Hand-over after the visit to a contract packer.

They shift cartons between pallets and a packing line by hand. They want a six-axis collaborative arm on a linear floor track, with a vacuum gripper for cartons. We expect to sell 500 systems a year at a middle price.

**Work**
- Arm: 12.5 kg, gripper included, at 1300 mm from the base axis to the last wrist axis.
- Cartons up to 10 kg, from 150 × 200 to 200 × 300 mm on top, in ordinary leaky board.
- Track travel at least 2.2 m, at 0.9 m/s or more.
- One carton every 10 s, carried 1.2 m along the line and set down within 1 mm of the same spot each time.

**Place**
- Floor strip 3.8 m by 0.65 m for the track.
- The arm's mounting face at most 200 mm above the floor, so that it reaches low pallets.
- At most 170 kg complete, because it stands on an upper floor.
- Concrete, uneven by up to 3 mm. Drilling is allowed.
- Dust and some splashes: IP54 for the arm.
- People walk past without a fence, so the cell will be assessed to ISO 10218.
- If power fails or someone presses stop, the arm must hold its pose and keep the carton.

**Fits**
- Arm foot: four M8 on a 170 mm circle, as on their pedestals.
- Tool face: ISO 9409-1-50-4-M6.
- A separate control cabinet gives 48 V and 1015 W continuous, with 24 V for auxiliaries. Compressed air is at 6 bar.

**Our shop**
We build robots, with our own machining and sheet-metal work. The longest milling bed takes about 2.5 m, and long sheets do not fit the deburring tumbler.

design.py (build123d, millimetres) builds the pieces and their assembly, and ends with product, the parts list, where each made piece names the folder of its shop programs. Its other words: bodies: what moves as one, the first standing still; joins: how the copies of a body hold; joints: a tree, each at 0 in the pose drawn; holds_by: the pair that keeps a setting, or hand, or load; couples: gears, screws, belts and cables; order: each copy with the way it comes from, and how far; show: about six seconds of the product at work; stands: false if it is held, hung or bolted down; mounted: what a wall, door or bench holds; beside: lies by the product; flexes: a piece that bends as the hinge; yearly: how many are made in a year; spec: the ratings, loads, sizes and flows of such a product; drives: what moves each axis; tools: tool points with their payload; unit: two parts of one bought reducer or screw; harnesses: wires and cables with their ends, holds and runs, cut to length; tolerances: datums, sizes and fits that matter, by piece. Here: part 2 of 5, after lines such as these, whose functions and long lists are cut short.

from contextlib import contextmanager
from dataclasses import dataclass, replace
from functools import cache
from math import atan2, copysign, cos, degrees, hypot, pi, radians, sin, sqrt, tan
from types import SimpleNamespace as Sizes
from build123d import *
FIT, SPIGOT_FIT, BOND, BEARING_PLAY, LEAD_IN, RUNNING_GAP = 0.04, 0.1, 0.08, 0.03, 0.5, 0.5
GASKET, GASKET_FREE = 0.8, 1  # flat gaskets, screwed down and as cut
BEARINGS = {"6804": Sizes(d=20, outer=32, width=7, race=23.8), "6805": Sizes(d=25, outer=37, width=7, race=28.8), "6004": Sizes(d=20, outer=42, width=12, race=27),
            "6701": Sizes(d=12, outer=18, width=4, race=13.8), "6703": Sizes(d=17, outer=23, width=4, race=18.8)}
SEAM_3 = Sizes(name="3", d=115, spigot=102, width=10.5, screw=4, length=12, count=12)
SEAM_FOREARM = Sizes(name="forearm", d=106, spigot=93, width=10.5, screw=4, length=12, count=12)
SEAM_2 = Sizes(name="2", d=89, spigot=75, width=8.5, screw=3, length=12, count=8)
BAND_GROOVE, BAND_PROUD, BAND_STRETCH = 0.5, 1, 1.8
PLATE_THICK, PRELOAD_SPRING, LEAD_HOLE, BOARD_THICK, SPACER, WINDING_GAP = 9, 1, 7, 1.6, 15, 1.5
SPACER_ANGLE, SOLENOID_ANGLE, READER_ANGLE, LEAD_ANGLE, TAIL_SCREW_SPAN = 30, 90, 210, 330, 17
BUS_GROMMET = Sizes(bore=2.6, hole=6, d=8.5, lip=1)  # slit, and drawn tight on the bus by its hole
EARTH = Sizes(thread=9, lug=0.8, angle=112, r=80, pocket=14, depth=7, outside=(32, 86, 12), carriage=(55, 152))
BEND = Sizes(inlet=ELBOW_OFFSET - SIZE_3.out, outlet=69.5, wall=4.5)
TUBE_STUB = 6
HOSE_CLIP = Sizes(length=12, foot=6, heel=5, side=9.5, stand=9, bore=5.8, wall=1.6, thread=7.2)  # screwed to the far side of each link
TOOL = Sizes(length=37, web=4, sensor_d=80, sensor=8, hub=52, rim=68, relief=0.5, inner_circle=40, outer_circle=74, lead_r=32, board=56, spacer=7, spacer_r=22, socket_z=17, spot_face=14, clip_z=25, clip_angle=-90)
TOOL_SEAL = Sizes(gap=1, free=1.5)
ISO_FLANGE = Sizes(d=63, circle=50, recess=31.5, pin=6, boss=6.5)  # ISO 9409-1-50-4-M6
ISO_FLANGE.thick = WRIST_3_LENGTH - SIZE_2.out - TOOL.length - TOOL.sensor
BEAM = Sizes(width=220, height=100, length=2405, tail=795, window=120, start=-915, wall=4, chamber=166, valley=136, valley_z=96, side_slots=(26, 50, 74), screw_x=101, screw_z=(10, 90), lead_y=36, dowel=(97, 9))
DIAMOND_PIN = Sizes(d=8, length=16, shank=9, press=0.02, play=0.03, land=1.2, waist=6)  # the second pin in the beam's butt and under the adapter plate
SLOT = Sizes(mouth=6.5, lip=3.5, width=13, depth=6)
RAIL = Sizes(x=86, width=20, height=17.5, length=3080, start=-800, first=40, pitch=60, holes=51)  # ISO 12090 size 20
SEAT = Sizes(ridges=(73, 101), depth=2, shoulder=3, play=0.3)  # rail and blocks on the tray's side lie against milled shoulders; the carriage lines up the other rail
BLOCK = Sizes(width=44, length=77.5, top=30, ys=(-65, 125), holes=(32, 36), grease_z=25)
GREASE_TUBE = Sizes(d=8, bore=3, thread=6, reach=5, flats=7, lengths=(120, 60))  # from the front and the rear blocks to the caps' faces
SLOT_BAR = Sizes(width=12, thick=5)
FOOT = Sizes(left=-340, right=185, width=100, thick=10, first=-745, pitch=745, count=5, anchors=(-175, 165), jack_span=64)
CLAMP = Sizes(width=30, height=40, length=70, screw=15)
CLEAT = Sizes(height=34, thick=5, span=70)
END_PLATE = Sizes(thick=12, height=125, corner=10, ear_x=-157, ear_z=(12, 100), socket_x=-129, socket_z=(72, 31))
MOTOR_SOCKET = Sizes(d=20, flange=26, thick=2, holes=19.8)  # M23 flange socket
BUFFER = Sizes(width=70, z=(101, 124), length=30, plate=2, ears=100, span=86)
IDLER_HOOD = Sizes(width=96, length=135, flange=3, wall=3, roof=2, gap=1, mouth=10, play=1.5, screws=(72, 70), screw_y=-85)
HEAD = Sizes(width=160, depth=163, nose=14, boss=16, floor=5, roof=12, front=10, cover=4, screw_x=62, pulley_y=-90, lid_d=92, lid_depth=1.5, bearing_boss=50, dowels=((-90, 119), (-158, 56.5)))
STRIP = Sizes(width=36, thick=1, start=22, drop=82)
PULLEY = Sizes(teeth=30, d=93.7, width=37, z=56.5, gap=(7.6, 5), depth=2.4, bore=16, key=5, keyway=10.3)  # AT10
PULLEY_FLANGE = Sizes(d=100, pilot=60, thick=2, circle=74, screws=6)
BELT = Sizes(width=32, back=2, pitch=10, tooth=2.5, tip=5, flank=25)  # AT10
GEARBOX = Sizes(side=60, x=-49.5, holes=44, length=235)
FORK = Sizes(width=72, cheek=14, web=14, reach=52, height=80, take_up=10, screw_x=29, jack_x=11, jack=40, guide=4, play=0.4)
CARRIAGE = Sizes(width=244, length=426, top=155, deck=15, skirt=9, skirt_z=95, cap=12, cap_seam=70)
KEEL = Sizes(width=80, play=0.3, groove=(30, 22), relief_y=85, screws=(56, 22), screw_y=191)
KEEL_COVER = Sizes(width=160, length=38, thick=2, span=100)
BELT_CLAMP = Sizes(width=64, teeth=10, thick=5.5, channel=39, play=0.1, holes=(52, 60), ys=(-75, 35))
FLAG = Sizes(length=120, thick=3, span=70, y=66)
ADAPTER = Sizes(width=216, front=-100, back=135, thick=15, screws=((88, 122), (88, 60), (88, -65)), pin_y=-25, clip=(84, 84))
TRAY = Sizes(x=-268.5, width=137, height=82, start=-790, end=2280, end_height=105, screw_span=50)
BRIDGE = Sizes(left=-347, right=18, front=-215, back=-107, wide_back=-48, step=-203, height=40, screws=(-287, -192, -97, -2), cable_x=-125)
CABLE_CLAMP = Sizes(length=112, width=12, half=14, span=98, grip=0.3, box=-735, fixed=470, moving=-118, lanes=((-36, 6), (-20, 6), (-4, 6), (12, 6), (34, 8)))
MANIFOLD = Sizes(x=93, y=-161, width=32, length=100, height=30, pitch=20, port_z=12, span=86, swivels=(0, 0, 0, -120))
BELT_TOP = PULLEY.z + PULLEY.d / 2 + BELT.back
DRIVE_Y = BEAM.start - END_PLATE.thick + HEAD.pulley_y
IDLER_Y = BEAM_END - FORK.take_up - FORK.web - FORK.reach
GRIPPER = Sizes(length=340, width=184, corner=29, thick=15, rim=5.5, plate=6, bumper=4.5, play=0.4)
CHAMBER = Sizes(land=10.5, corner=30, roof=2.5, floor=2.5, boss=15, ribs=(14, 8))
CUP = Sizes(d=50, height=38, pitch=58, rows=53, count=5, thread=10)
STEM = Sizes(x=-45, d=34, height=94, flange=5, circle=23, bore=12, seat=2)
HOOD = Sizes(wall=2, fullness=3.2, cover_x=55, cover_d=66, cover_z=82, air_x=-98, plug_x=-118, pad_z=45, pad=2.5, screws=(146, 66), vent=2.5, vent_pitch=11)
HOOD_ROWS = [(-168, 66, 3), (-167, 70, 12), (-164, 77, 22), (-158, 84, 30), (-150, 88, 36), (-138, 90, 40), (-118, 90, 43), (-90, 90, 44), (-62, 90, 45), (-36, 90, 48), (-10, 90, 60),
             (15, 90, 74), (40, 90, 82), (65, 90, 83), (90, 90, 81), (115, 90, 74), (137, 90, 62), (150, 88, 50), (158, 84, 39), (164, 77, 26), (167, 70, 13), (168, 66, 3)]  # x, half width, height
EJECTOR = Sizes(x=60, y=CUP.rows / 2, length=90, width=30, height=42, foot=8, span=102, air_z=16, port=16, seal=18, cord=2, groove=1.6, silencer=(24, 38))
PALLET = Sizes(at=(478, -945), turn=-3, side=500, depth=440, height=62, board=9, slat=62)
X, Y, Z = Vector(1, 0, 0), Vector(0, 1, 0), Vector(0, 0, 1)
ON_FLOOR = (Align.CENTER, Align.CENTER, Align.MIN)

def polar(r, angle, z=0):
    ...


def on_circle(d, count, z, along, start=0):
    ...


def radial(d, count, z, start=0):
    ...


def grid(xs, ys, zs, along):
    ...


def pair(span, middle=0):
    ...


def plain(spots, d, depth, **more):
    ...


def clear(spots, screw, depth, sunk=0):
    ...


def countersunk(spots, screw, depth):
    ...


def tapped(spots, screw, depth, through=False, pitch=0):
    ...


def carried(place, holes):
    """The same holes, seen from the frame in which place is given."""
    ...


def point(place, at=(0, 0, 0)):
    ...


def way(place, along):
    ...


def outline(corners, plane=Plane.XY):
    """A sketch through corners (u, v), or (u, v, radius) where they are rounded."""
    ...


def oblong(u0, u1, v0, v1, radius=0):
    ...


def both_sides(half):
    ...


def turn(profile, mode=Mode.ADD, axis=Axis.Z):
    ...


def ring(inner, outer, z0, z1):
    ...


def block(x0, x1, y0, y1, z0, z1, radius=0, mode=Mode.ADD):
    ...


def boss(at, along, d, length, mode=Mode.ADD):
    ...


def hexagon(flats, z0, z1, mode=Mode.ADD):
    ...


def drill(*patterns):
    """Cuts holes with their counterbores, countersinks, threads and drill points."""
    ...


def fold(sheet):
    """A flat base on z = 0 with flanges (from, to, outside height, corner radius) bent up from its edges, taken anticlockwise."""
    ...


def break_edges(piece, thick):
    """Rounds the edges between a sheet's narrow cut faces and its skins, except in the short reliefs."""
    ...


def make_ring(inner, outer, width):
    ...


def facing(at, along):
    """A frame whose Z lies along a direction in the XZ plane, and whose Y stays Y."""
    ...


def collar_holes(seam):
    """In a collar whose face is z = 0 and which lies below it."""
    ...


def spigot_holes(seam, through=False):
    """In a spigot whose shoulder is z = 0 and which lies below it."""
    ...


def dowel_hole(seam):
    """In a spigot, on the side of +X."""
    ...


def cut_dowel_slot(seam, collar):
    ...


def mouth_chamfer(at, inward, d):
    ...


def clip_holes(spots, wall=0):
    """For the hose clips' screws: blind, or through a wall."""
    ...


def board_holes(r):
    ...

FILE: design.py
def tube_end_profile(end, stock=0):
    """stock is what turning leaves on spigot and shoulder, which are finished in line once the link is welded."""
    seam, r, bore = end.seam, end.tube.d / 2, end.seam.spigot / 2 - 2 * end.seam.screw
    stub, spigot = r - end.tube.wall - 0.1, (seam.spigot - SPIGOT_FIT) / 2 + stock
    inside = [(stub - 3, end.length + TUBE_STUB), (stub - 3, end.land + end.flare - 4), (bore, 2)] if bore > stub - 3 else [(stub - 3, end.length + TUBE_STUB), (stub - 3, end.length), (bore, 2)]
    return [(bore, -seam.width, 1), (spigot, -seam.width, LEAD_IN), (spigot, -stock), (seam.d / 2, -stock), (seam.d / 2, end.land), (r, end.land + end.flare),
            (r, end.length), (stub, end.length), (stub, end.length + TUBE_STUB, LEAD_IN), *inside]


def make_tube_end(end):
    with BuildPart() as part:
        turn(tube_end_profile(end))
        drill(spigot_holes(end.seam, through=True), dowel_hole(end.seam))
    return part.part


def tube_holes(tube):
    return clip_holes([spot for z in tube.clips for spot in radial(tube.d, 1, z, tube.clip_angle)], tube.wall)


def make_tube(tube):
    with BuildPart() as part:
        turn(ring(tube.d - 2 * tube.wall, tube.d, 0, tube.length))
        drill(tube_holes(tube))
    return part.part


HOSE_CLIP_HOLES = clear([(X * HOSE_CLIP.foot, -X)], 4, HOSE_CLIP.foot)


def make_hose_clip():
    """A loop that its screw draws shut round the hose. It stands along +X; the hose lies along Z."""
    c = HOSE_CLIP
    with BuildPart() as clip:
        with BuildSketch():
            add(outline(oblong(0, c.foot, -c.heel, c.side + c.wall, 1)))
            with Locations((c.stand, c.side)):
                Circle(c.bore / 2 + c.wall)
                Circle(c.bore / 2, mode=Mode.SUBTRACT)
        extrude(amount=c.length / 2, both=True)
        drill(HOSE_CLIP_HOLES)
    return clip.part


BEND_ENDS = ((facing((0, 0, BEND.inlet), Z), SEAM_3), (facing((BEND.outlet, 0, 0), X), SEAM_FOREARM))
BEND_HOLES = [h for place, seam in BEND_ENDS for h in carried(place, collar_holes(seam))]


def bend_body(radii):
    """A quarter turn from the elbow's axis (Z) into the forearm's (X), through circles of these radii."""
    across, up, wires = BEND.outlet - SEAM_FOREARM.width, BEND.inlet - SEAM_3.width, []
    for k, r in enumerate(radii):
        a = pi / 2 * k / (len(radii) - 1)
        wires.append(Wire.make_circle(r, Plane((across * (1 - cos(a)), 0, up * (1 - sin(a))), x_dir=(cos(a), 0, sin(a)), z_dir=(sin(a), 0, -cos(a)))))
    return Solid.make_loft(wires)


BEND_RADII = [(SEAM_3.d + (SEAM_FOREARM.d - SEAM_3.d) * k / 6) / 2 for k in range(7)]


def bend_room(stock=0, past=1):
    collar = (SEAM_3.d - SEAM_3.spigot) / 2 - 1
    with BuildPart() as room:
        add(bend_body([r - wall for r, wall in zip(BEND_RADII, (collar, BEND.wall + 0.7, *[BEND.wall] * 3, BEND.wall + 0.7, collar))]))
        for place, seam in BEND_ENDS:
            boss(point(place, (0, 0, past)), way(place, -Z), seam.spigot - 2 * stock, seam.width + past + 0.5)
    return room.part


def make_elbow_bend():
    with BuildPart() as bend:
        add(bend_body(BEND_RADII))
        for place, seam in BEND_ENDS:
            boss(place.position, way(place, -Z), seam.d - 2 * BAND_GROOVE, seam.width + 0.5)
        add(bend_room(), mode=Mode.SUBTRACT)
        add([mouth_chamfer(place.position, way(place, -Z), seam.spigot) for place, seam in BEND_ENDS], mode=Mode.SUBTRACT)
        for place, seam in BEND_ENDS:
            cut_dowel_slot(seam, place)
        drill(BEND_HOLES)
    return bend.part


TOOL_FLOOR = TOOL.web - TOOL.length
TOOL_HOUSING_PROFILE = [(8, -TOOL.length), (SEAM_2.d / 2, -TOOL.length, LEAD_IN), (SEAM_2.d / 2, -SEAM_2.width), (SEAM_2.d / 2 - BAND_GROOVE, -SEAM_2.width),
                        (SEAM_2.d / 2 - BAND_GROOVE, 0), (SEAM_2.spigot / 2, 0, LEAD_IN), (SEAM_2.spigot / 2, TOOL_FLOOR), (8, TOOL_FLOOR)]
TOOL_SOCKET = Location(Plane((SEAM_2.d / 2 - 1, 0, -TOOL.socket_z), x_dir=-Z, z_dir=X))
TOOL_HOUSING_HOLES = Sizes(sensor=countersunk(on_circle(TOOL.inner_circle, 6, TOOL_FLOOR, -Z), 4, TOOL.web),
                           board=tapped(on_circle(2 * TOOL.spacer_r, 3, TOOL_FLOOR, -Z, SPACER_ANGLE), 3, TOOL.web, through=True),
                           lead=plain([(polar(TOOL.lead_r, 180, TOOL_FLOOR), -Z)], 9, TOOL.web),
                           seam=collar_holes(SEAM_2),
                           clip=clip_holes(radial(SEAM_2.d, 1, -TOOL.clip_z, TOOL.clip_angle), (SEAM_2.d - SEAM_2.spigot) / 2),
                           socket=tapped([(TOOL_SOCKET.position, -X)], 8, 6.5, through=True, pitch=1))


def make_tool_housing():
    with BuildPart() as housing:
        turn(TOOL_HOUSING_PROFILE)
        boss(TOOL_SOCKET.position, X, TOOL.spot_face, 2, Mode.SUBTRACT)
        cut_dowel_slot(SEAM_2, Pos())
        drill(*vars(TOOL_HOUSING_HOLES).values())
    return housing.part


def make_tool_board():
    with BuildPart() as board:
        turn(ring(BUS_GROMMET.hole, TOOL.board, 0, BOARD_THICK))
        drill(board_holes(TOOL.spacer_r))
    return board.part


SENSOR_HOLES = tapped(on_circle(TOOL.inner_circle, 6, 0, -Z), 4, TOOL.sensor, through=True) + tapped(on_circle(TOOL.outer_circle, 6, -TOOL.sensor, Z), 3, TOOL.sensor, through=True)


def make_force_sensor():
    """Only its hub touches the housing and only its rim the flange, so that all load goes through the spokes between them."""
    edge, back, front = (TOOL.sensor_d - FIT) / 2, -TOOL.relief, TOOL.relief - TOOL.sensor
    with BuildPart() as sensor:
        turn([(0, front), (TOOL.rim / 2, front), (TOOL.rim / 2, -TOOL.sensor), (edge, -TOOL.sensor, LEAD_IN), (edge, back), (TOOL.hub / 2, back), (TOOL.hub / 2, 0), (0, 0)])
        boss((0, 0, 0), Z, 16 - FIT, 2)
        drill(SENSOR_HOLES)
    return sensor.part


def make_tool_seal():
    """Closed-cell foam, squeezed by a third between the flange's skirt and the housing. It shuts out dust and splashes, and is too soft to carry load past the sensor."""
    return make_ring(TOOL.sensor_d, SEAM_2.d - 2 * LEAD_IN, TOOL_SEAL.free)


# The tool face is z = 0, to ISO 9409-1-50-4-M6.
TOOL_FLANGE_PROFILE = [(0, 6), (ISO_FLANGE.recess / 2, 6), (ISO_FLANGE.recess / 2, 0, LEAD_IN), (ISO_FLANGE.d / 2, 0, LEAD_IN), (ISO_FLANGE.d / 2, ISO_FLANGE.boss),
                       (SEAM_2.d / 2, ISO_FLANGE.boss, 1.5), (SEAM_2.d / 2, ISO_FLANGE.thick + TOOL.sensor - TOOL_SEAL.gap), (TOOL.sensor_d / 2 + 0.5, ISO_FLANGE.thick + TOOL.sensor - TOOL_SEAL.gap),
                       (TOOL.sensor_d / 2 + 0.5, ISO_FLANGE.thick + 2.5), (TOOL.sensor_d / 2, ISO_FLANGE.thick + 2), (TOOL.sensor_d / 2, ISO_FLANGE.thick), (0, ISO_FLANGE.thick)]
TOOL_FLANGE_PROFILE = [(max(r, 10), *rest) for r, *rest in TOOL_FLANGE_PROFILE]
TOOL_FLANGE_HOLES = Sizes(tool=tapped(on_circle(ISO_FLANGE.circle, 4, 0, Z, 45), 6, ISO_FLANGE.thick, through=True),
                          pin=plain(on_circle(ISO_FLANGE.circle, 1, 0, Z), ISO_FLANGE.pin, 7, blind=True, reamed=True),
                          sensor=countersunk(on_circle(TOOL.outer_circle, 6, ISO_FLANGE.boss, Z), 3, ISO_FLANGE.thick - ISO_FLANGE.boss))


def make_tool_flange():
    with BuildPart() as flange:
        turn(TOOL_FLANGE_PROFILE)
        drill(*vars(TOOL_FLANGE_HOLES).values())
    return flange.part


# ================================================================ the gripper: z = 0 is the top of its body, the cups look down
STEM_PROFILE = [(STEM.bore / 2, -STEM.seat), (STEM.d / 2 - FIT / 2, -STEM.seat, LEAD_IN), (STEM.d / 2 - FIT / 2, STEM.height - STEM.flange), (ISO_FLANGE.d / 2, STEM.height - STEM.flange, LEAD_IN),
                (ISO_FLANGE.d / 2, STEM.height, LEAD_IN), ((ISO_FLANGE.recess - FIT) / 2, STEM.height), ((ISO_FLANGE.recess - FIT) / 2, STEM.height + 5.5, LEAD_IN),
                (12, STEM.height + 5.5, LEAD_IN), (12, STEM.height - 30), (STEM.bore / 2, STEM.height - 34)]
STEM_HOLES = Sizes(flange=clear(on_circle(ISO_FLANGE.circle, 4, STEM.height - STEM.flange, Z, 45), 6, STEM.flange),
                   pin=plain(on_circle(ISO_FLANGE.circle, 1, STEM.height, -Z, 180), ISO_FLANGE.pin + 0.1, STEM.flange),
                   foot=tapped(on_circle(STEM.circle, 4, -STEM.seat, Z, 45), 5, 12),
                   hollow=plain([(Z * (STEM.height + 5.5), -Z)], 24, STEM.height - 14, blind=True))


def make_stem():
    with BuildPart() as stem:
        turn(STEM_PROFILE)
        drill(*vars(STEM_HOLES).values())
    return stem.part


def gripper_outline(inset):
    return oblong(*pair(GRIPPER.length - 2 * inset), *pair(GRIPPER.width - 2 * inset), GRIPPER.corner - inset)


PLATE_TOP = GRIPPER.plate - GRIPPER.thick
GASKET_Z = PLATE_TOP + GASKET
CUP_SPOTS = [(CUP.pitch * (k - (CUP.count - 1) / 2 + (0.25 if row == 0 else -0.25)), CUP.rows * row) for row in (-1, 0, 1) for k in range(CUP.count)]
LAND_MIDDLE = GRIPPER.rim + CHAMBER.land / 2 + GRIPPER.play / 2
CHAMBER_EDGE = [(x, y, CHAMBER.corner) for x, y, _ in gripper_outline(GRIPPER.rim + CHAMBER.land)]  # its wide corners leave the hood's screws outside the vacuum
PLATE_SPOTS = [(x, y) for x in (-130, -44, 44, 130) for y in pair(GRIPPER.width - 2 * LAND_MIDDLE)] + [(x, y) for x in pair(GRIPPER.length - 2 * LAND_MIDDLE) for y in pair(CUP.rows)]
PILLAR_SPOTS = [(x, y) for x in (-100, *pair(EJECTOR.span, EJECTOR.x)) for y in pair(CUP.rows)]  # keep the plate from being sucked in
HOOD_SPOTS = [(x, y) for x in pair(2 * HOOD.screws[0]) for y in pair(2 * HOOD.screws[1] + 10)]
BODY_HOLES = Sizes(stem=countersunk([(at + X * STEM.x, along) for at, along in on_circle(STEM.circle, 4, GASKET_Z, Z, 45)], 5, -GASKET_Z - STEM.seat),
                   plate=tapped([(Vector(x, y, GASKET_Z), Z) for x, y in PLATE_SPOTS], 4, -GASKET_Z, through=True),
                   hood=tapped([(Vector(x, y, GASKET_Z), Z) for x, y in HOOD_SPOTS], 3, -GASKET_Z, through=True),
                   ejector=countersunk(grid(pair(EJECTOR.span, EJECTOR.x), [EJECTOR.y], [PLATE_TOP], Z), 5, -PLATE_TOP),
                   vacuum=plain(grid([EJECTOR.x], [EJECTOR.y], [-CHAMBER.roof], Z), EJECTOR.port, CHAMBER.roof))


def round_bosses(edge, spots, z):
    """A pocket's floor plan, with a boss left standing at each spot."""
    with BuildSketch(Plane.XY.offset(z)) as pocket:
        add(outline(edge))
        with Locations(*spots):
            Circle(CHAMBER.boss / 2, mode=Mode.SUBTRACT)
    return pocket.sketch


def plate_seat():
    return round_bosses(gripper_outline(GRIPPER.rim), PILLAR_SPOTS, PLATE_TOP)


def vacuum_chamber():
    return round_bosses(CHAMBER_EDGE, PILLAR_SPOTS + CUP_SPOTS, CHAMBER.floor)


def body_pockets():  # between the ribs that carry the stem's moment to the rim
    with BuildSketch(Plane.XY.offset(GASKET_Z)) as pockets:
        add(outline(CHAMBER_EDGE))
        with Locations((STEM.x, 0)):
            Circle(STEM.d / 2 + 6, mode=Mode.SUBTRACT)
            Rectangle(CHAMBER.ribs[0], GRIPPER.width, mode=Mode.SUBTRACT)
        Rectangle(GRIPPER.length, CHAMBER.ribs[1], mode=Mode.SUBTRACT)
        fillet([v for v in pockets.vertices() if abs(v.X - STEM.x) < CHAMBER.ribs[0] or abs(v.Y) < CHAMBER.ribs[1]], 7)
        with Locations(*PILLAR_SPOTS):
            Circle(CHAMBER.boss / 2, mode=Mode.SUBTRACT)
    return pockets.sketch


def make_gripper_body():
    with BuildPart() as body:
        extrude(outline(gripper_outline(0)), -GRIPPER.thick)
        extrude(outline(gripper_outline(GRIPPER.rim), Plane.XY.offset(PLATE_TOP)), -GRIPPER.plate, mode=Mode.SUBTRACT)
        extrude(plate_seat(), GASKET, mode=Mode.SUBTRACT)
        extrude(body_pockets(), -GASKET_Z - CHAMBER.roof, dir=Z, mode=Mode.SUBTRACT)
        boss((STEM.x, 0, 0), -Z, STEM.d, STEM.seat, Mode.SUBTRACT)
        drill(*vars(BODY_HOLES).values())
    return body.part


SUCTION_HOLES = Sizes(screws=countersunk([(Vector(x, y, 0), Z) for x, y in PLATE_SPOTS], 4, GRIPPER.plate),
                      cups=tapped([(Vector(x, y, 0), Z) for x, y in CUP_SPOTS], CUP.thread, GRIPPER.plate, through=True, pitch=1))


def make_suction_plate():
    with BuildPart() as plate:
        extrude(outline(gripper_outline(GRIPPER.rim + GRIPPER.play)), GRIPPER.plate)
        extrude(vacuum_chamber(), GRIPPER.plate, mode=Mode.SUBTRACT)
        drill(*vars(SUCTION_HOLES).values())
    return plate.part


def make_chamber_gasket():
    with BuildPart() as gasket:
        extrude(outline(gripper_outline(GRIPPER.rim + GRIPPER.play)), GASKET_FREE)
        extrude(outline(CHAMBER_EDGE), GASKET_FREE, mode=Mode.SUBTRACT)
        drill(clear([(Vector(x, y, 0), Z) for x, y in PLATE_SPOTS], 4, GASKET_FREE))
    return gasket.part


def make_bumper():
    with BuildPart() as bumper:
        extrude(outline(gripper_outline(-GRIPPER.bumper), Plane.XY.offset(-GRIPPER.thick)), GRIPPER.thick + 3)
        fillet(bumper.edges().filter_by(Plane.XY), 3)
        extrude(outline(gripper_outline(0), Plane.XY.offset(-GRIPPER.thick)), GRIPPER.thick + 3, mode=Mode.SUBTRACT)
    return bumper.part


def hood_body(wall=0):
    """The hood's outside, or with a wall the room under it: arches lofted along X."""
    wires, floor = [], -1 if wall else 0
    for x, half, height in HOOD_ROWS:
        x, half, height = x * (1 - wall / HOOD_ROWS[-1][0]), half - wall, height - wall * min(1, height / 36)
        arch = [Vector(x, (half - 0.04 * height * sqrt(abs(sin(a)))) * copysign(abs(cos(a)) ** (2 / HOOD.fullness), cos(a)), floor + (height - floor) * abs(sin(a)) ** (2 / HOOD.fullness) * (0 < a < pi))
                for a in [radians(d) for d in (0, 6, 20, 40, 62, 80, 90, 100, 118, 140, 160, 174, 180)]]
        wires.append(Wire([Edge.make_spline(arch, parameters=list(range(len(arch)))), Edge.make_line(arch[-1], arch[0])]))
    return Solid.make_loft(wires)


COVER_SPOTS = [at + X * HOOD.cover_x for at, _ in on_circle(HOOD.cover_d - 8, 4, HOOD.cover_z, -Z, 45)]
HOOD_HOLES = plain([(Vector(x, y, 3), -Z) for x, y in HOOD_SPOTS], 3.9, 3)
COVER_PILOTS = plain([(p, -Z) for p in COVER_SPOTS], 2.3, 9)
VENTS = [(x0 + HOOD.vent_pitch * (i + j / 3), side * (y0 + step * j)) for side in (-1, 1) for x0, y0, step, columns, rows in ((18, 43, 6.5, 6, 5), (-73, 35, 11, 4, 4)) for i in range(columns) for j in range(rows)]


def drafted(x, y, d, start, end, draft):
    """An upright cone, d across at the height start, that widens toward the height end."""
    return Solid.make_cone(d / 2, d / 2 + abs(end - start) * tan(radians(draft)), abs(end - start), Plane((x, y, start), z_dir=Z * (end - start)))


def hood_skin(wall=0):
    """The body with the seats of cover and fittings and the wells of its screws."""
    pad_z = HOOD.pad_z - HOOD.pad * bool(wall)
    with BuildPart() as skin:
        add(hood_body(wall))
        add([drafted(HOOD.cover_x, 0, HOOD.cover_d + 1 - 2 * wall, HOOD.cover_z + 3, 55, 2), *[drafted(x, 0, d - 2 * wall, pad_z, 30, 2) for x, d in ((HOOD.air_x, 26), (HOOD.plug_x, 24))]])
        add([drafted(HOOD.cover_x, 0, HOOD.cover_d + 3 + 2 * wall, HOOD.cover_z - wall, HOOD.cover_z + 6, 30), *[drafted(x, y, 6.5 + 1.5 * wall, 3 - 2 * wall, 60, 1) for x, y in HOOD_SPOTS]], mode=Mode.SUBTRACT)
    return skin.part


def hood_openings():
    sizes = (([(HOOD.cover_x, 0)], HOOD.cover_d - 20), ([(STEM.x, 0)], STEM.d + 2), ([(HOOD.air_x, 0)], 14.4), ([(HOOD.plug_x, 0)], 12.4), (VENTS, HOOD.vent))
    return [Solid.make_cylinder(d / 2, HOOD.cover_z + 6, Plane((x, y, 3))) for spots, d in sizes for x, y in spots]


def hood_room():
    return hood_skin(HOOD.wall).cut(*[drafted(p.X, p.Y, 7.5, p.Z - 9, p.Z, 1) for p in COVER_SPOTS])


def make_hood():
    with BuildPart() as hood:
        add(hood_skin())
        add(hood_room(), mode=Mode.SUBTRACT)
        add(hood_openings(), mode=Mode.SUBTRACT)
        drill(HOOD_HOLES, COVER_PILOTS)
    return hood.part


ROUND_COVER_HOLES = plain(on_circle(HOOD.cover_d - 8, 4, 1.5, -Z, 45), 3.2, 1.5)


def make_round_cover():
    with BuildPart() as cover:
        turn([(0, 0), (HOOD.cover_d / 2, 0), (HOOD.cover_d / 2, 3.5, 0.8), (0, 3.5)])
        with BuildSketch(Plane.XY.offset(1.5)):
            with PolarLocations(HOOD.cover_d / 2, 4, 45):
                SlotCenterToCenter(8, 6.5)
        extrude(amount=2, mode=Mode.SUBTRACT)
        drill(ROUND_COVER_HOLES)
    return cover.part


def make_tapping_screw():
    with BuildPart() as screw:
        turn([(0, -9.5), (1.45, -9.5, 1), (1.45, 0), (2.8, 0), (2.8, 2.2, 1), (0, 2.2)])
    return screw.part


def make_cup_nipple():
    with BuildPart() as nipple:
        boss((0, 0, 0), -Z, CUP.thread, GRIPPER.plate)
        hexagon(14, 0, 3)
        turn([(0, 3), (5, 3), (5, 7), (6.5, 7), (5, 10), (0, 10)])
        boss((0, 0, -GRIPPER.plate), Z, 4, 20, Mode.SUBTRACT)
    return nipple.part


def make_suction_cup():
    """Two and a half folds."""
    r, waist, fold_pitch = CUP.d / 2, CUP.d / 2 - 9, (CUP.height - 10) / 2
    folds = [c for k in range(2) for c in ((r + 2, 10 + fold_pitch * k, 2.5), (waist, 10 + fold_pitch * (k + 0.5), 1.5))]
    inside = [(waist - 7, CUP.height - 7, 1), (r - 3, 10 + fold_pitch, 1), (waist - 4, 10 + fold_pitch / 2, 1), (r - 4, 10, 0.5)]
    with BuildPart() as cup:
        revolve(outline([(4.8, 3), (12, 3), *folds, (r, CUP.height - 1.2), (r, CUP.height), (r - 2, CUP.height), *inside, (10, 7), (4.8, 7)], Plane.XZ), Axis.Z)
    return cup.part


EJECTOR_HOLES = tapped(grid(pair(EJECTOR.span), [0], [0], Z), 5, EJECTOR.foot, through=True)


def make_ejector():
    d, length = EJECTOR.silencer
    with BuildPart() as ejector:
        block(*pair(EJECTOR.span + 12), *pair(EJECTOR.width), 0, EJECTOR.foot, 4)
        block(*pair(EJECTOR.length), *pair(EJECTOR.width), 0, 36, 2)
        block(-EJECTOR.length / 2, -10, *pair(EJECTOR.width - 8), 36, EJECTOR.height, 2)  # valves and vacuum switch
        boss((EJECTOR.length / 2, 0, 22), X, d, length)
        boss((0, 0, 0), Z, EJECTOR.port, 30, Mode.SUBTRACT)
        boss((0, 0, 0), Z, EJECTOR.seal + 2 * EJECTOR.cord, EJECTOR.groove, Mode.SUBTRACT)
        boss((-EJECTOR.length / 2, 0, EJECTOR.air_z), X, 6, 12, Mode.SUBTRACT)  # push-in inlet
        boss((-EJECTOR.length / 2, 0, EJECTOR.air_z), X, 1.6, EJECTOR.length / 2, Mode.SUBTRACT)  # nozzle
        boss((0, 0, 22), X, 14, EJECTOR.length / 2 + length, Mode.SUBTRACT)  # diffusers and exhaust
        drill(EJECTOR_HOLES)
    return ejector.part


# ================================================================ the load
def make_pallet():
    xs, ys = ([k * (side - PALLET.slat) / 2 for k in (-1, 0, 1)] for side in (PALLET.side, PALLET.depth))
    with BuildPart() as pallet:
        for x, runner in zip(xs, ys):
            block(*pair(PALLET.side), *pair(PALLET.slat, runner), 0, PALLET.board)
            block(*pair(PALLET.slat, x), *pair(PALLET.depth), PALLET.height - 2 * PALLET.board, PALLET.height - PALLET.board)
            for y in ys:
                block(*pair(PALLET.slat, x), *pair(PALLET.slat, y), PALLET.board, PALLET.height - 2 * PALLET.board)
        for k in range(-2, 3):
            block(*pair(PALLET.side), *pair(PALLET.slat, k * ys[2] / 2), PALLET.height - PALLET.board, PALLET.height)
    return pallet.part


def make_carton(size):
    with BuildPart() as carton:
        Box(*size, align=ON_FLOOR)
        fillet(carton.edges(), 3)
        block(-0.75, 0.75, *pair(size[1]), size[2] - 1, size[2], mode=Mode.SUBTRACT)  # where the flaps meet
    return carton.part


# ================================================================ the track: beam, feet and rails
ACROSS = Plane.XZ  # sections across the track: u = x, v = z; extruded by a negative amount they run toward +y
HALF = BEAM.width / 2


def tee_slot(x, z, inward, onward):
    """The corners of a T-slot in a face of the beam."""
    steps = [(SLOT.mouth / 2, 0), (SLOT.mouth / 2, SLOT.lip), (SLOT.width / 2, SLOT.lip), (SLOT.width / 2, SLOT.lip + SLOT.depth)]
    return [(x + onward[0] * u + inward[0] * v, z + onward[1] * u + inward[1] * v) for u, v in [*[(-u, v) for u, v in steps], *steps[::-1]]]


RIDGE_TOP, FORK_WAY = BEAM.height + SEAT.depth, (FORK.width + FORK.play) / 2
BEAM_SECTION = both_sides([(HALF, 0, 2), *[c for z in BEAM.side_slots for c in tee_slot(HALF, z, (-1, 0), (0, 1))], (HALF, BEAM.height, 2),
                           (SEAT.ridges[1] + SEAT.depth, BEAM.height), (SEAT.ridges[1], RIDGE_TOP), (RAIL.x + SLOT.mouth / 2, RIDGE_TOP), *tee_slot(RAIL.x, BEAM.height, (0, -1), (-1, 0))[1:-1],
                           (RAIL.x - SLOT.mouth / 2, RIDGE_TOP), (SEAT.ridges[0], RIDGE_TOP), (BEAM.valley / 2, BEAM.valley_z)])
FORK_GUIDE = [(FORK_WAY, BEAM.wall), (FORK_WAY, BEAM.wall + FORK.guide, 1), (FORK_WAY + FORK.guide, BEAM.wall + FORK.guide, 1), (FORK_WAY + FORK.guide, BEAM.wall, 1)]  # keeps the idler square
BEAM_VOIDS = [both_sides([*FORK_GUIDE, (BEAM.chamber / 2, BEAM.wall, 3), (BEAM.chamber / 2, 87.5, 2), (BEAM.valley / 2 + 6, 87.5), (BEAM.valley / 2, BEAM.valley_z - BEAM.wall)]),
              *[oblong(*pair(10, side * 92), 18, 82, 2) for side in (-1, 1)]]


def end_screw_holes(y, along):
    return tapped(grid(pair(2 * BEAM.screw_x), [y], BEAM.screw_z, along), 6, 16)


def butt_dowel_holes(y, along):
    return plain(grid(pair(2 * BEAM.dowel[0]), [y], [BEAM.dowel[1]], along), 8, 9, blind=True, reamed=True)


def idler_hood_spots(end, z):
    return grid(pair(IDLER_HOOD.screws[0]), pair(IDLER_HOOD.screws[1], end + IDLER_HOOD.screw_y), [z], -Z)


def rail_seats(length):
    half = RAIL.width / 2
    return [oblong(*edges, -12, length + 12, 9) for edges in ((-RAIL.x - half - 2 * SEAT.play, half - RAIL.x), pair(RAIL.width + 2 * SEAT.play, RAIL.x))]


BEAM_HOLES = Sizes(plate=end_screw_holes(0, Y), dowels=butt_dowel_holes(BEAM.length, -Y),
                   leads=plain(grid([-HALF], [BEAM.lead_y], [BEAM.side_slots[1]], X), 24, HALF - BEAM.chamber / 2))
WINDOW_WIDTH = PULLEY.width + 4
IDLER_WINDOW = oblong(*pair(WINDOW_WIDTH), BEAM.tail - BEAM.window, BEAM.tail + 12, 7)
TAIL_HOLES = Sizes(dowels=butt_dowel_holes(0, Y), plate=end_screw_holes(BEAM.tail, -Y), hood=tapped(idler_hood_spots(BEAM.tail, BEAM.valley_z), 3, BEAM.wall, through=True))


def profile(section, voids, length):
    """An extruded section from y = 0 on."""
    with BuildSketch(ACROSS) as sketch:
        add(outline(section))
        for void in voids:
            add(outline(void), mode=Mode.SUBTRACT)
    extrude(sketch.sketch, length, dir=Y)


def make_beam():
    with BuildPart() as beam:
        profile(BEAM_SECTION, BEAM_VOIDS, BEAM.length)
        for seat in rail_seats(BEAM.length):
            extrude(outline(seat, Plane.XY.offset(BEAM.height)), SEAT.depth, mode=Mode.SUBTRACT)
        drill(*vars(BEAM_HOLES).values())
    return beam.part


def make_idler_housing():  # the beam is two dowelled lengths that butt on a foot, each short enough to have its rail seats milled
    with BuildPart() as housing:
        profile(BEAM_SECTION, BEAM_VOIDS, BEAM.tail)
        extrude(outline(IDLER_WINDOW, Plane.XY.offset(BEAM.height)), -10, mode=Mode.SUBTRACT)
        for seat in rail_seats(BEAM.tail):
            extrude(outline(seat, Plane.XY.offset(BEAM.height)), SEAT.depth, mode=Mode.SUBTRACT)
        drill(*vars(TAIL_HOLES).values())
    return housing.part


FOOT_EDGE = oblong(FOOT.left, FOOT.right, *pair(FOOT.width), 3)
FOOT_HOLES = Sizes(clamps=tapped(grid(pair(BEAM.width + 2 * CLAMP.screw), [0], [0], -Z), 8, FOOT.thick, through=True),
                   tray=tapped(grid([TRAY.x], pair(TRAY.screw_span), [0], -Z), 5, FOOT.thick, through=True),
                   cable_clamp=tapped(grid(pair(CABLE_CLAMP.span, TRAY.x), [CABLE_CLAMP.box - FOOT.first], [0], -Z), 4, FOOT.thick, through=True),
                   cleat=tapped(grid([FOOT.left], pair(CLEAT.span), [-FOOT.thick / 2], X), 5, 9),
                   jacks=tapped(grid(FOOT.anchors, pair(FOOT.jack_span), [0], -Z), 8, FOOT.thick, through=True),  # level the beam before it is shimmed and anchored
                   anchors=plain(grid(FOOT.anchors, [0], [0], -Z), 13.5, FOOT.thick))  # for M12 floor anchors


def make_foot():
    with BuildPart() as foot:
        extrude(outline(FOOT_EDGE), -FOOT.thick)
        break_edges(foot, FOOT.thick)
        drill(*vars(FOOT_HOLES).values())
    return foot.part


CLEAT_HOLES = clear(grid(pair(CLEAT.span), [FOOT.thick / 2], [CLEAT.thick], -Z), 5, CLEAT.thick)


def make_tray_cleat():
    with BuildPart() as cleat:
        block(*pair(FOOT.width), 0, CLEAT.height, 0, CLEAT.thick, 4)
        drill(CLEAT_HOLES)
    return cleat.part


TONGUE = BEAM.side_slots[0] - SLOT.mouth / 2
# The clamp stands on its heel alone, so that its screw draws the tongue down on the beam.
CLAMP_SECTION = [(0.3, 1), (CLAMP.width - 7, 1), (CLAMP.width - 6, 0), (CLAMP.width, 0, 1),
                 (CLAMP.width, CLAMP.height, 3), (0.3, CLAMP.height, 1), (0.3, TONGUE + 5.5), (-SLOT.lip, TONGUE + 5.5, 0.5), (-SLOT.lip, TONGUE, 0.5), (0.3, TONGUE)]
CLAMP_HOLES = clear(grid([CLAMP.screw], [CLAMP.length / 2], [CLAMP.height], -Z), 8, CLAMP.height, sunk=9)


def make_beam_clamp():
    with BuildPart() as clamp:
        profile(CLAMP_SECTION, [], CLAMP.length)
        drill(CLAMP_HOLES)
    return clamp.part


RAIL_YS = [RAIL.first + RAIL.pitch * k for k in range(RAIL.holes)]
RAIL_HOLES = plain(grid([0], RAIL_YS, [RAIL.height], -Z), 6, RAIL.height, counterbore=(9.5, 8.5))
SLOT_BAR_HOLES = tapped(grid([0], RAIL_YS, [0], -Z), 5, SLOT_BAR.thick, through=True)


def rail_section(play=0):
    w, h = RAIL.width / 2 + play, RAIL.height + play
    return both_sides([(w, 0), (w, 5), (w - 2.5, 7.5), (w - 2.5, 10), (w, 12.5), (w, h - 2), (w - 2, h)])


def make_rail():
    with BuildPart() as rail:
        profile(rail_section(), [], RAIL.length)
        drill(RAIL_HOLES)
    return rail.part


def make_slot_bar():
    with BuildPart() as bar:
        block(*pair(SLOT_BAR.width), 0, RAIL.length, -SLOT_BAR.thick, 0)
        drill(SLOT_BAR_HOLES)
    return bar.part

BLOCK_HOLES = tapped(grid(pair(BLOCK.holes[0]), pair(BLOCK.holes[1]), [BLOCK.top], -Z), 5, 7)
GREASE_PORT = tapped(grid([0], [-BLOCK.length / 2], [BLOCK.grease_z], Y), GREASE_TUBE.thread, GREASE_TUBE.reach + 2)


def make_ball_block():
    with BuildPart() as runner:
        block(*pair(BLOCK.width), *pair(50.5), 4.6, BLOCK.top)
        block(*pair(BLOCK.width - 1), *pair(BLOCK.length), 4.6, BLOCK.top - 1)
        extrude(outline(rail_section(0.05), ACROSS), BLOCK.length, both=True, mode=Mode.SUBTRACT)
        drill(BLOCK_HOLES, GREASE_PORT)
    return runner.part


def make_grease_tube(length):
    """It ends in a funnel nipple to DIN 3405, which takes a grease gun's pointed nozzle."""
    g = GREASE_TUBE
    with BuildPart() as tube:
        turn([(0, -g.reach), (g.thread / 2, -g.reach, LEAD_IN), (g.thread / 2, 0), (g.d / 2, 0), (g.d / 2, length - g.d), (0, length - g.d)])
        hexagon(g.flats, length - g.d, length)
        turn([(0, -g.reach), (g.bore / 2, -g.reach), (g.bore / 2, length - 1.5), (g.bore, length), (0, length)], Mode.SUBTRACT)
    return tube.part


SLOT_NUT_HOLES = tapped(grid([0], [0], [0], -Z), 4, 5, through=True)


def make_slot_nut():
    with BuildPart() as nut:
        block(*pair(12), *pair(12), -5, 0, 1)
        drill(SLOT_NUT_HOLES)
    return nut.part


# ================================================================ end plates, drive head and idler
def end_plate_holes(outside):
    """The plate's inner face is y = 0; outside is -1 at the drive end and 1 at the idler's."""
    face, inward = outside * END_PLATE.thick, Y * -outside
    return clear(grid(pair(2 * BEAM.screw_x), [face], BEAM.screw_z, inward), 6, END_PLATE.thick, sunk=6.5)


HOOD_CEILING = PULLEY.z + PULLEY_FLANGE.d / 2 + IDLER_HOOD.gap
HOOD_SIDE, HOOD_TOP, HOOD_FLANGE = WINDOW_WIDTH / 2 + IDLER_HOOD.wall, HOOD_CEILING + IDLER_HOOD.roof, BEAM.valley_z + IDLER_HOOD.flange
HOOD_WAY = Sizes(x=HOOD_SIDE + IDLER_HOOD.play, z=HOOD_TOP + IDLER_HOOD.play)  # what caps, keel and buffers leave free for the idler's hood


def buffer_spots(y, along):
    return grid(pair(BUFFER.span), [y], [(HOOD_WAY.z + BUFFER.z[1]) / 2], along)


MOTOR_SOCKET_PLACE = Location(Plane((END_PLATE.socket_x, -END_PLATE.thick, END_PLATE.socket_z[0]), x_dir=X, z_dir=-Y))
MOTOR_SOCKET_HOLES = clear(grid(pair(MOTOR_SOCKET.holes), pair(MOTOR_SOCKET.holes), [MOTOR_SOCKET.thick], -Z), 2.5, MOTOR_SOCKET.thick)
HEAD_SCREW_Z = (HEAD.boss / 2, END_PLATE.height - HEAD.boss / 2)
HEAD_PLATE_HOLES = Sizes(beam=end_plate_holes(-1), buffers=tapped(buffer_spots(0, -Y), 5, END_PLATE.thick, through=True),
                         head=clear(grid(pair(2 * HEAD.screw_x), [0], HEAD_SCREW_Z, -Y), 5, END_PLATE.thick, sunk=5.5),
                         power=carried(MOTOR_SOCKET_PLACE, plain([(Vector(), -Z)], MOTOR_SOCKET.d, END_PLATE.thick)),
                         flange=carried(MOTOR_SOCKET_PLACE, tapped([(h.at - Z * h.depth, -Z) for h in MOTOR_SOCKET_HOLES], 2.5, 5)),
                         signal=tapped(grid([END_PLATE.socket_x], [-END_PLATE.thick], END_PLATE.socket_z[1:], Y), 20, END_PLATE.thick, through=True, pitch=1.5))
# Two screws draw the fork back until the belt is taut; two jack screws are then driven against it and locked by their nuts, which preloads all four.
END_PLATE_HOLES = Sizes(beam=end_plate_holes(1), buffers=tapped(buffer_spots(END_PLATE.thick, -Y), 5, END_PLATE.thick, through=True),
                        tension=clear(grid(pair(2 * FORK.screw_x), [END_PLATE.thick], [PULLEY.z], -Y), 8, END_PLATE.thick),
                        jacks=tapped(grid(pair(2 * FORK.jack_x), [END_PLATE.thick], [PULLEY.z], -Y), 6, END_PLATE.thick, through=True))


END_PLATE_EDGE = both_sides([(HALF, 0, 6), (HALF, END_PLATE.height, END_PLATE.corner)])
EAR = [(x, z, END_PLATE.corner) for x, z in ((-HALF, END_PLATE.ear_z[1]), (END_PLATE.ear_x, END_PLATE.ear_z[1]), (END_PLATE.ear_x, END_PLATE.ear_z[0]))]
HEAD_PLATE_EDGE = [*END_PLATE_EDGE[:3], *EAR, (-HALF, END_PLATE.ear_z[0], 5.5), END_PLATE_EDGE[3]]
BELT_WAY, MOTOR_WAY = PULLEY.width / 2 + 4, pair(GEARBOX.side + 6, PULLEY.z)
HEAD_WINDOW = [*oblong(-BELT_WAY, BELT_WAY, 5, BELT_TOP + 4, 6), (-BELT_WAY, MOTOR_WAY[1], 3), (1 - BEAM.chamber / 2, MOTOR_WAY[1], 6), (1 - BEAM.chamber / 2, MOTOR_WAY[0], 6),
               (-BELT_WAY, MOTOR_WAY[0], 3)]  # for belt and motor


def make_head_plate():
    with BuildPart() as plate:
        extrude(outline(HEAD_PLATE_EDGE, ACROSS), END_PLATE.thick)
        extrude(outline(HEAD_WINDOW, ACROSS), END_PLATE.thick, mode=Mode.SUBTRACT)
        drill(*vars(HEAD_PLATE_HOLES).values())
    return plate.part


def make_end_plate():
    with BuildPart() as plate:
        extrude(outline(END_PLATE_EDGE, ACROSS), -END_PLATE.thick)
        drill(*vars(END_PLATE_HOLES).values())
    return plate.part


IDLER_HOOD_EDGE = oblong(*pair(IDLER_HOOD.width), -IDLER_HOOD.length, 0, 3)
IDLER_HOOD_ROOM = oblong(*pair(WINDOW_WIDTH), IDLER_HOOD.mouth - IDLER_HOOD.length, 12, 7)
IDLER_HOOD_MOUTH = oblong(*pair(BELT.width + 4), *pair(4 * IDLER_HOOD.mouth, IDLER_HOOD.mouth / 2 - IDLER_HOOD.length), 7)
IDLER_HOOD_HOLES = countersunk(idler_hood_spots(0, HOOD_FLANGE), 3, IDLER_HOOD.flange)


def make_idler_hood():
    """Shuts the idler's window up to the end plate. The belt runs in through a mouth that leaves 1 above it and 2 at each side, 45 or more before the pulley."""
    with BuildPart() as hood:
        extrude(outline(IDLER_HOOD_EDGE, Plane.XY.offset(BEAM.valley_z)), IDLER_HOOD.flange)
        block(-HOOD_SIDE, HOOD_SIDE, -IDLER_HOOD.length, 0, HOOD_FLANGE, HOOD_TOP)
        for room, top in ((IDLER_HOOD_ROOM, HOOD_CEILING), (IDLER_HOOD_MOUTH, BELT_TOP + IDLER_HOOD.gap)):
            extrude(outline(room, Plane.XY.offset(BEAM.valley_z)), top - BEAM.valley_z, mode=Mode.SUBTRACT)
        drill(IDLER_HOOD_HOLES)
    return hood.part


def make_motor_socket():
    with BuildPart() as socket:
        turn([(0, -15), (MOTOR_SOCKET.d / 2 - 0.2, -15, LEAD_IN), (MOTOR_SOCKET.d / 2 - 0.2, 0), (11, 0), (11, 18, LEAD_IN), (8.5, 18), (8.5, 4), (0, 4)])
        block(*pair(MOTOR_SOCKET.flange), *pair(MOTOR_SOCKET.flange), 0, MOTOR_SOCKET.thick, 3)
        drill(MOTOR_SOCKET_HOLES)
    return socket.part


BUFFER_SECTION = both_sides([(HOOD_WAY.x, HOOD_WAY.z, 2), (HOOD_WAY.x, BUFFER.z[0]), (BUFFER.width / 2, BUFFER.z[0]), (BUFFER.width / 2, BUFFER.z[1])])
BUFFER_HOLES = clear(buffer_spots(BUFFER.plate, -Y), 5, BUFFER.plate)


def make_buffer():
    with BuildPart() as buffer:
        profile(BUFFER_SECTION, [], BUFFER.length)
        profile(oblong(*pair(BUFFER.ears), HOOD_WAY.z, BUFFER.z[1], 3), [], BUFFER.plate)
        drill(BUFFER_HOLES)
    return buffer.part


# The head's section, u = y and v = z, from its back face: a C that is open toward the beam.
HEAD_EDGE = [(0, END_PLATE.height), (-HEAD.depth, END_PLATE.height, HEAD.nose), (-HEAD.depth, 0, 3), (0, 0)]
HEAD_SECTION = [*HEAD_EDGE, (0, HEAD.boss), (-HEAD.boss - 6, HEAD.boss, 3), (-HEAD.boss - 6, HEAD.floor, 3), (HEAD.boss + 6 - HEAD.depth, HEAD.floor, 3),
                (HEAD.boss + 6 - HEAD.depth, HEAD.boss + 2, 3), (HEAD.front - HEAD.depth, HEAD.boss + 2, 3), (HEAD.front - HEAD.depth, END_PLATE.height - 28, 3),
                (28 - HEAD.depth, END_PLATE.height - HEAD.roof, 3), (-HEAD.boss - 10, END_PLATE.height - HEAD.roof, 3), (-HEAD.boss - 6, END_PLATE.height - HEAD.boss, 3), (0, END_PLATE.height - HEAD.boss)]
HEAD_COVER_SPOTS = [(y, z) for y in (-13, 13 - HEAD.depth) for z in (10, END_PLATE.height - 10)]
SHOE_SPOTS = [(x, y) for x in pair(GEARBOX.holes) for y in pair(GEARBOX.holes)]
HEAD_HOLES = Sizes(plate=tapped(grid(pair(2 * HEAD.screw_x), [0], HEAD_SCREW_Z, -Y), 5, 11),
                   covers=tapped([(Vector(side * HEAD.width / 2, y, z), X * -side) for side in (-1, 1) for y, z in HEAD_COVER_SPOTS], 4, 9.5),
                   dowels=plain([(Vector(HEAD.width / 2, y, z), -X) for y, z in HEAD.dowels], 4, 4, blind=True, reamed=True),
                   gearbox=countersunk([(Vector(GEARBOX.x + x, HEAD.pulley_y + y, 0), Z) for x, y in SHOE_SPOTS], 5, HEAD.floor))
BELT_NOTCH, NOTCH_LENGTH = oblong(-BELT_WAY, BELT_WAY, HEAD.floor + 1, 2 * HEAD.boss, 5.5), HEAD.boss + 12


def make_drive_head():
    with BuildPart() as head:
        extrude(outline(HEAD_SECTION, Plane.YZ), HEAD.width / 2, both=True)
        extrude(outline(BELT_NOTCH, ACROSS), NOTCH_LENGTH, mode=Mode.SUBTRACT)
        drill(*vars(HEAD_HOLES).values())
    return head.part


HEAD_COVER_HOLES = countersunk([(Vector(-HEAD.cover, y, z), X) for y, z in HEAD_COVER_SPOTS], 4, HEAD.cover)
# The bearing cover floats on its screws until the pulley has centred it on the gearbox's shaft; then it is reamed together with the head and pinned.
BEARING_COVER_HOLES = Sizes(screws=plain([(Vector(HEAD.cover, y, z), -X) for y, z in HEAD_COVER_SPOTS], 5.5, HEAD.cover),
                            dowels=plain([(Vector(HEAD.cover, y, z), -X) for y, z in HEAD.dowels], 4, HEAD.cover, reamed=True))


def make_head_cover():
    with BuildPart() as cover:
        extrude(outline(HEAD_EDGE, Plane.YZ), -HEAD.cover)
        boss((-HEAD.cover, -HEAD.depth / 2, END_PLATE.height / 2), X, HEAD.lid_d, HEAD.lid_depth, Mode.SUBTRACT)
        drill(HEAD_COVER_HOLES)
    return cover.part


def make_bearing_cover():
    b = BEARINGS["6805"]
    with BuildPart() as cover:
        extrude(outline(HEAD_EDGE, Plane.YZ), HEAD.cover)
        boss((0, HEAD.pulley_y, PULLEY.z), -X, HEAD.bearing_boss, b.width + 1)
        boss((-1, HEAD.pulley_y, PULLEY.z), -X, b.outer + BEARING_PLAY, b.width, Mode.SUBTRACT)
        boss((0, HEAD.pulley_y, PULLEY.z), -X, b.outer - 4, 1, Mode.SUBTRACT)
        drill(*vars(BEARING_COVER_HOLES).values())
    return cover.part


HEAD_STRIP = Sizes(thick=STRIP.thick, bend=HEAD.nose, base=[(-STRIP.width / 2, 0), (STRIP.width / 2, 0), *[(x, HEAD.depth - HEAD.nose - STRIP.start, 3) for x in pair(-STRIP.width)]],
                   flanges=[((-STRIP.width / 2, 0), (STRIP.width / 2, 0), STRIP.drop, 3)])


def make_head_strip():
    with BuildPart() as strip:
        fold(HEAD_STRIP)
    return strip.part


SHOE_HEIGHT = PULLEY.z - GEARBOX.side / 2 - HEAD.floor
SHOE_HOLES = clear([(Vector(x, y, SHOE_HEIGHT), -Z) for x, y in SHOE_SPOTS], 5, SHOE_HEIGHT)


def make_gearbox_shoe():
    with BuildPart() as shoe:
        Box(GEARBOX.side, GEARBOX.side, SHOE_HEIGHT, align=ON_FLOOR)
        drill(SHOE_HOLES)
    return shoe.part


GEARMOTOR_HOLES = tapped([(Vector(x, y, -GEARBOX.side / 2), Z) for x, y in SHOE_SPOTS], 5, 10)


def make_gearmotor():
    """Bevel stage, planetary stage and servo motor with brake and encoder, along +Y; the output looks along +X."""
    side = pair(GEARBOX.side)
    with BuildPart() as unit:
        block(*side, *side, *side)
        boss((0, 0, 0), Y, GEARBOX.side - 2, 85)
        extrude(outline(oblong(*side, *side, 8), ACROSS.offset(-85)), 85 - GEARBOX.length)
        boss((side[1], 0, 0), -X, 20.1, 20, Mode.SUBTRACT)
        drill(GEARMOTOR_HOLES)
    return unit.part


def make_gearmotor_shaft():
    face = -PULLEY.width / 2
    with BuildPart() as shaft:
        turn([(0, face - 20.95), (10, face - 20.95), (10, face), (PULLEY.bore / 2, face), (PULLEY.bore / 2, face + 34, LEAD_IN), (0, face + 34)])
        block(0, PULLEY.bore / 2 + 2, *pair(PULLEY.key), face + 3, face + 31)  # DIN 6885 key
    return shaft.part


PULLEY_SECTION = [tuple(polar(r, 360 * k / PULLEY.teeth + degrees(w / r)))[:2] for k in range(PULLEY.teeth)
                  for r, w in ((PULLEY.d / 2, -PULLEY.gap[0] / 2), (PULLEY.d / 2 - PULLEY.depth, -PULLEY.gap[1] / 2), (PULLEY.d / 2 - PULLEY.depth, PULLEY.gap[1] / 2), (PULLEY.d / 2, PULLEY.gap[0] / 2))]
PULLEY_END, PULLEY_JOURNAL = HEAD.width / 2 - 1, (BEARINGS["6805"].d - BEARING_PLAY) / 2
TEETH_END = PULLEY.width / 2 - PULLEY_FLANGE.thick
PULLEY_RIM = [(PULLEY_FLANGE.pilot / 2 - 0.1, -PULLEY.width / 2, 0.3), (PULLEY_FLANGE.pilot / 2 - 0.1, -TEETH_END), (PULLEY.d / 2 + 0.5, -TEETH_END),
              (PULLEY.d / 2 + 0.5, TEETH_END), (PULLEY_FLANGE.pilot / 2 - 0.1, TEETH_END), (PULLEY_FLANGE.pilot / 2 - 0.1, PULLEY.width / 2, 0.3)]
DRIVE_PULLEY_PROFILE = [(PULLEY.bore / 2, -PULLEY.width / 2, LEAD_IN), *PULLEY_RIM, (14, PULLEY.width / 2),
                        (14, PULLEY_END - 7), (PULLEY_JOURNAL, PULLEY_END - 7), (PULLEY_JOURNAL, PULLEY_END, LEAD_IN), (PULLEY.bore / 2, PULLEY_END)]
IDLER_SEAT = (BEARINGS["6004"].outer + BEARING_PLAY) / 2
IDLER_PROFILE = [(IDLER_SEAT, -PULLEY.width / 2, LEAD_IN), *PULLEY_RIM, (IDLER_SEAT, PULLEY.width / 2, LEAD_IN),
                 (IDLER_SEAT, PULLEY.width / 2 - 12), (18, PULLEY.width / 2 - 12), (18, 12 - PULLEY.width / 2), (IDLER_SEAT, 12 - PULLEY.width / 2)]
FLANGE_SEATS = [Rot(turned, 0, 0) * Pos(0, 0, TEETH_END) for turned in (0, 180)]
PULLEY_FLANGE_HOLES = countersunk(on_circle(PULLEY_FLANGE.circle, PULLEY_FLANGE.screws, PULLEY_FLANGE.thick, -Z), 2.5, PULLEY_FLANGE.thick)
PULLEY_HOLES = [h for seat in FLANGE_SEATS for h in carried(seat, tapped(on_circle(PULLEY_FLANGE.circle, PULLEY_FLANGE.screws, 0, -Z), 2.5, 7))]


def make_pulley_flange():
    with BuildPart() as flange:
        turn(ring(PULLEY_FLANGE.pilot, PULLEY_FLANGE.d, 0, PULLEY_FLANGE.thick))
        drill(PULLEY_FLANGE_HOLES)
    return flange.part


def make_drive_pulley():
    with BuildPart() as pulley:
        extrude(outline(PULLEY_SECTION), PULLEY_END + 1, both=True)
        turn(DRIVE_PULLEY_PROFILE, Mode.INTERSECT)
        block(0, PULLEY.bore / 2 + 2.3, *pair(PULLEY.key), -PULLEY.width / 2, PULLEY_END, mode=Mode.SUBTRACT)
        drill(PULLEY_HOLES)
    return pulley.part


def make_idler_pulley():
    with BuildPart() as pulley:
        extrude(outline(PULLEY_SECTION), PULLEY.width, both=True)
        turn(IDLER_PROFILE, Mode.INTERSECT)
        drill(PULLEY_HOLES)
    return pulley.part


FORK_GAP = FORK.width - 2 * FORK.cheek
FORK_SECTION = both_sides([(FORK_GAP / 2, FORK.reach, 2), (FORK_GAP / 2, -20, 2), (FORK.width / 2, -20, 2), (FORK.width / 2, FORK.reach + FORK.web, 2)])
FORK_FLOOR = BEAM.wall - PULLEY.z
FORK_HOLES = Sizes(axle=plain(grid([-FORK.width / 2], [0], [0], X), 20, FORK.width, reamed=True), tension=tapped(grid(pair(2 * FORK.screw_x), [FORK.reach + FORK.web], [0], -Y), 8, 29),
                   lock=tapped(grid(pair(FORK.width - FORK.cheek), [-20], [0], Y), 6, 10.5, through=True))
AXLE_D = BEARINGS["6004"].d - BEARING_PLAY  # f6: the inner rings stand still under the belt's pull, so the axle slides into them by hand
IDLER_SPACER = (20.2, 26, (FORK_GAP - PULLEY.width) / 2 - 0.1)


def make_idler_fork():
    with BuildPart() as fork:
        extrude(outline(FORK_SECTION, Plane.XY.offset(FORK_FLOOR)), FORK.height)
        drill(*vars(FORK_HOLES).values())
    return fork.part


def axle_profile(d):
    return [(0, -FORK.width / 2), (d / 2, -FORK.width / 2, 1), (d / 2, FORK.width / 2, 1), (0, FORK.width / 2)]


def make_idler_axle():
    with BuildPart() as axle:
        turn(axle_profile(AXLE_D))
    return axle.part


def make_belt():
    with BuildPart() as belt:
        with BuildSketch(Plane.YZ):
            SlotCenterToCenter(IDLER_Y - DRIVE_Y, PULLEY.d + 2 * BELT.back)
            SlotCenterToCenter(IDLER_Y - DRIVE_Y, PULLEY.d, mode=Mode.SUBTRACT)
        extrude(amount=BELT.width / 2, both=True)
    return belt.part


# ================================================================ the carriage
DECK_Z = BEAM.height + BLOCK.top
SKIRT_X = CARRIAGE.width / 2 - CARRIAGE.skirt
KEEL_TOP, KEEL_WAY = CARRIAGE.top - CARRIAGE.deck, KEEL.width / 2 + KEEL.play
CARRIAGE_SECTION = both_sides([(KEEL_WAY, KEEL_TOP, 1), (KEEL_WAY, DECK_Z - SEAT.shoulder, 1), (SKIRT_X, DECK_Z - SEAT.shoulder, 2),
                               (SKIRT_X, CARRIAGE.skirt_z), (CARRIAGE.width / 2, CARRIAGE.skirt_z), (CARRIAGE.width / 2, CARRIAGE.top, 4)])
BLOCK_SEATS = [oblong(*edges, *pair(CARRIAGE.length + 24), 9) for edges in ((-RAIL.x - BLOCK.width / 2 - 2 * SEAT.play, BLOCK.width / 2 - RAIL.x), pair(BLOCK.width + 2 * SEAT.play, RAIL.x))]
CAP_SPOTS = Sizes(carriage=[(x, DECK_Z + 13) for x in pair(200)], keel=[(x, DECK_Z + 3) for x in pair(68)])
KEEL_SPOTS = [(x, y) for x in pair(KEEL.screws[0]) for y in pair(KEEL.screws[1], KEEL.screw_y)]
KEEL_COVER_SPOTS = [(x, KEEL.screw_y) for x in pair(KEEL_COVER.span)]
BELT_CLAMP_SPOTS = [(x, y) for x in pair(BELT_CLAMP.holes[0]) for y in pair(BELT_CLAMP.holes[1])]
ADAPTER_SPOTS = [(side * x, y) for x, y in ADAPTER.screws for side in (-1, 1)]
ADAPTER_PIN_SPOTS = [(x, ADAPTER.pin_y) for x in pair(2 * RAIL.x)]
BRIDGE_SPOTS = [(x, y) for x in (-105, -45) for y in (BRIDGE.front + 22, BRIDGE.back - 22)]
FLAG_X = -SKIRT_X - CARRIAGE.skirt / 2


def from_above(spots, z):
    return [(Vector(x, y, z), -Z) for x, y in spots]


def cap_screw_holes(spots):
    return tapped([(Vector(x, side * CARRIAGE.length / 2, z), Y * -side) for side in (-1, 1) for x, z in spots], 4, 9)


CARRIAGE_HOLES = Sizes(
    blocks=clear(from_above([(x + h.at.X, y + h.at.Y) for x in pair(2 * RAIL.x) for y in BLOCK.ys for h in BLOCK_HOLES], CARRIAGE.top), 5, CARRIAGE.top - DECK_Z, sunk=14.5),
    keel=clear(from_above(KEEL_SPOTS, CARRIAGE.top), 6, CARRIAGE.deck, sunk=6.5),
    cover=tapped(from_above(KEEL_COVER_SPOTS, CARRIAGE.top), 4, 8),
    adapter=tapped(from_above(ADAPTER_SPOTS, CARRIAGE.top), 8, 16),
    pins=plain(from_above(ADAPTER_PIN_SPOTS, CARRIAGE.top), DIAMOND_PIN.d, DIAMOND_PIN.shank, blind=True, reamed=True),
    bridge=tapped(from_above(BRIDGE_SPOTS, CARRIAGE.top), 5, 9.5),
    manifold=tapped(grid([MANIFOLD.x], pair(MANIFOLD.span, MANIFOLD.y), [CARRIAGE.top], -Z), 4, 8),
    earth=tapped(from_above([EARTH.carriage], CARRIAGE.top), 4, EARTH.thread),
    caps=cap_screw_holes(CAP_SPOTS.carriage),
    flag=tapped(grid([FLAG_X], pair(FLAG.span, FLAG.y), [CARRIAGE.skirt_z], Z), 3, 6))


def make_carriage():
    with BuildPart() as carriage:
        extrude(outline(CARRIAGE_SECTION, ACROSS), CARRIAGE.length / 2, both=True)
        for seat in BLOCK_SEATS:
            extrude(outline(seat, Plane.XY.offset(DECK_Z)), -SEAT.shoulder, mode=Mode.SUBTRACT)
        drill(*vars(CARRIAGE_HOLES).values())
    return carriage.part


KEEL_SECTION = both_sides([(KEEL.width / 2, BELT_TOP, 1), (KEEL.width / 2, KEEL_TOP, 2), (KEEL.groove[0] / 2, KEEL_TOP, 1), (KEEL.groove[0] / 2, KEEL_TOP - KEEL.groove[1], 4)])
KEEL_RELIEF = oblong(*pair(KEEL.width + 20), KEEL.relief_y, CARRIAGE.length / 2 + 12, 9)  # passes over the idler's hood
KEEL_HOLES = Sizes(belt=clear(from_above([(x, middle + y) for middle in BELT_CLAMP.ys for x, y in BELT_CLAMP_SPOTS], KEEL_TOP), 5, KEEL_TOP - BELT_TOP, sunk=7),
                   carriage=tapped(from_above(KEEL_SPOTS, KEEL_TOP), 6, 14), caps=cap_screw_holes(CAP_SPOTS.keel))


def make_keel():
    """Both ends of the belt are clamped to it in the open; then the carriage rolls over it until it butts on the front cap.

    With the rear cap off and the keel's screws out, the carriage rolls off it again with the arm on."""
    with BuildPart() as keel:
        extrude(outline(KEEL_SECTION, ACROSS), CARRIAGE.length / 2, both=True)
        extrude(outline(KEEL_RELIEF, Plane.XY.offset(BELT_TOP)), HOOD_WAY.z - BELT_TOP, mode=Mode.SUBTRACT)
        drill(*vars(KEEL_HOLES).values())
    return keel.part


KEEL_COVER_HOLES = clear(from_above(KEEL_COVER_SPOTS, KEEL_COVER.thick), 4, KEEL_COVER.thick)


def make_keel_cover():
    with BuildPart() as cover:
        block(*pair(KEEL_COVER.width), *pair(KEEL_COVER.length, KEEL.screw_y), 0, KEEL_COVER.thick, 2)
        drill(KEEL_COVER_HOLES)
    return cover.part


CAP_HOLES = clear([(Vector(x, -CARRIAGE.cap, z), Y) for x, z in CAP_SPOTS.carriage + CAP_SPOTS.keel], 4, CARRIAGE.cap, sunk=3.5)
GREASE_HOLES = plain(grid(pair(2 * RAIL.x), [-CARRIAGE.cap], [BEAM.height + BLOCK.grease_z], Y), GREASE_TUBE.d + 1, CARRIAGE.cap)
RAIL_WAY, CAP_LOW = pair(RAIL.width + 2, RAIL.x), RIDGE_TOP + 1
CAP_EDGE = both_sides([(HOOD_WAY.x, HOOD_WAY.z, 3.5), (HOOD_WAY.x, CAP_LOW), (RAIL_WAY[0], CAP_LOW), *[(x, BEAM.height + RAIL.height + 1, 3.5) for x in RAIL_WAY], (RAIL_WAY[1], CAP_LOW),
                       (SKIRT_X, CAP_LOW, 3.5), (SKIRT_X, CARRIAGE.skirt_z), (CARRIAGE.width / 2, CARRIAGE.skirt_z, 2), (CARRIAGE.width / 2, CARRIAGE.top, 8)])
CAP_PANEL = oblong(*pair(132), CAP_LOW - 5, DECK_Z - 2, 3.5)
CAP_SEAMS = [oblong(*pair(1.6, x), CAP_LOW - 2, CARRIAGE.top + 2, 0.7) for x in pair(2 * CARRIAGE.cap_seam)]


def make_carriage_cap():
    with BuildPart() as cap:
        extrude(outline(CAP_EDGE, ACROSS), CARRIAGE.cap)
        for recess in (CAP_PANEL, *CAP_SEAMS):
            extrude(outline(recess, ACROSS.offset(CARRIAGE.cap)), -1, mode=Mode.SUBTRACT)
        drill(CAP_HOLES, GREASE_HOLES)
    return cap.part


BELT_CLAMP_HOLES = tapped(from_above(BELT_CLAMP_SPOTS, BELT.back), 5, BELT_CLAMP.thick + BELT.back, through=True)
CLAMP_LENGTH, GAP_DEPTH = BELT_CLAMP.teeth * BELT.pitch, BELT.tooth + BELT_CLAMP.play
BELT_CLAMP_EDGE = oblong(*pair(BELT_CLAMP.width), *pair(CLAMP_LENGTH), 3)
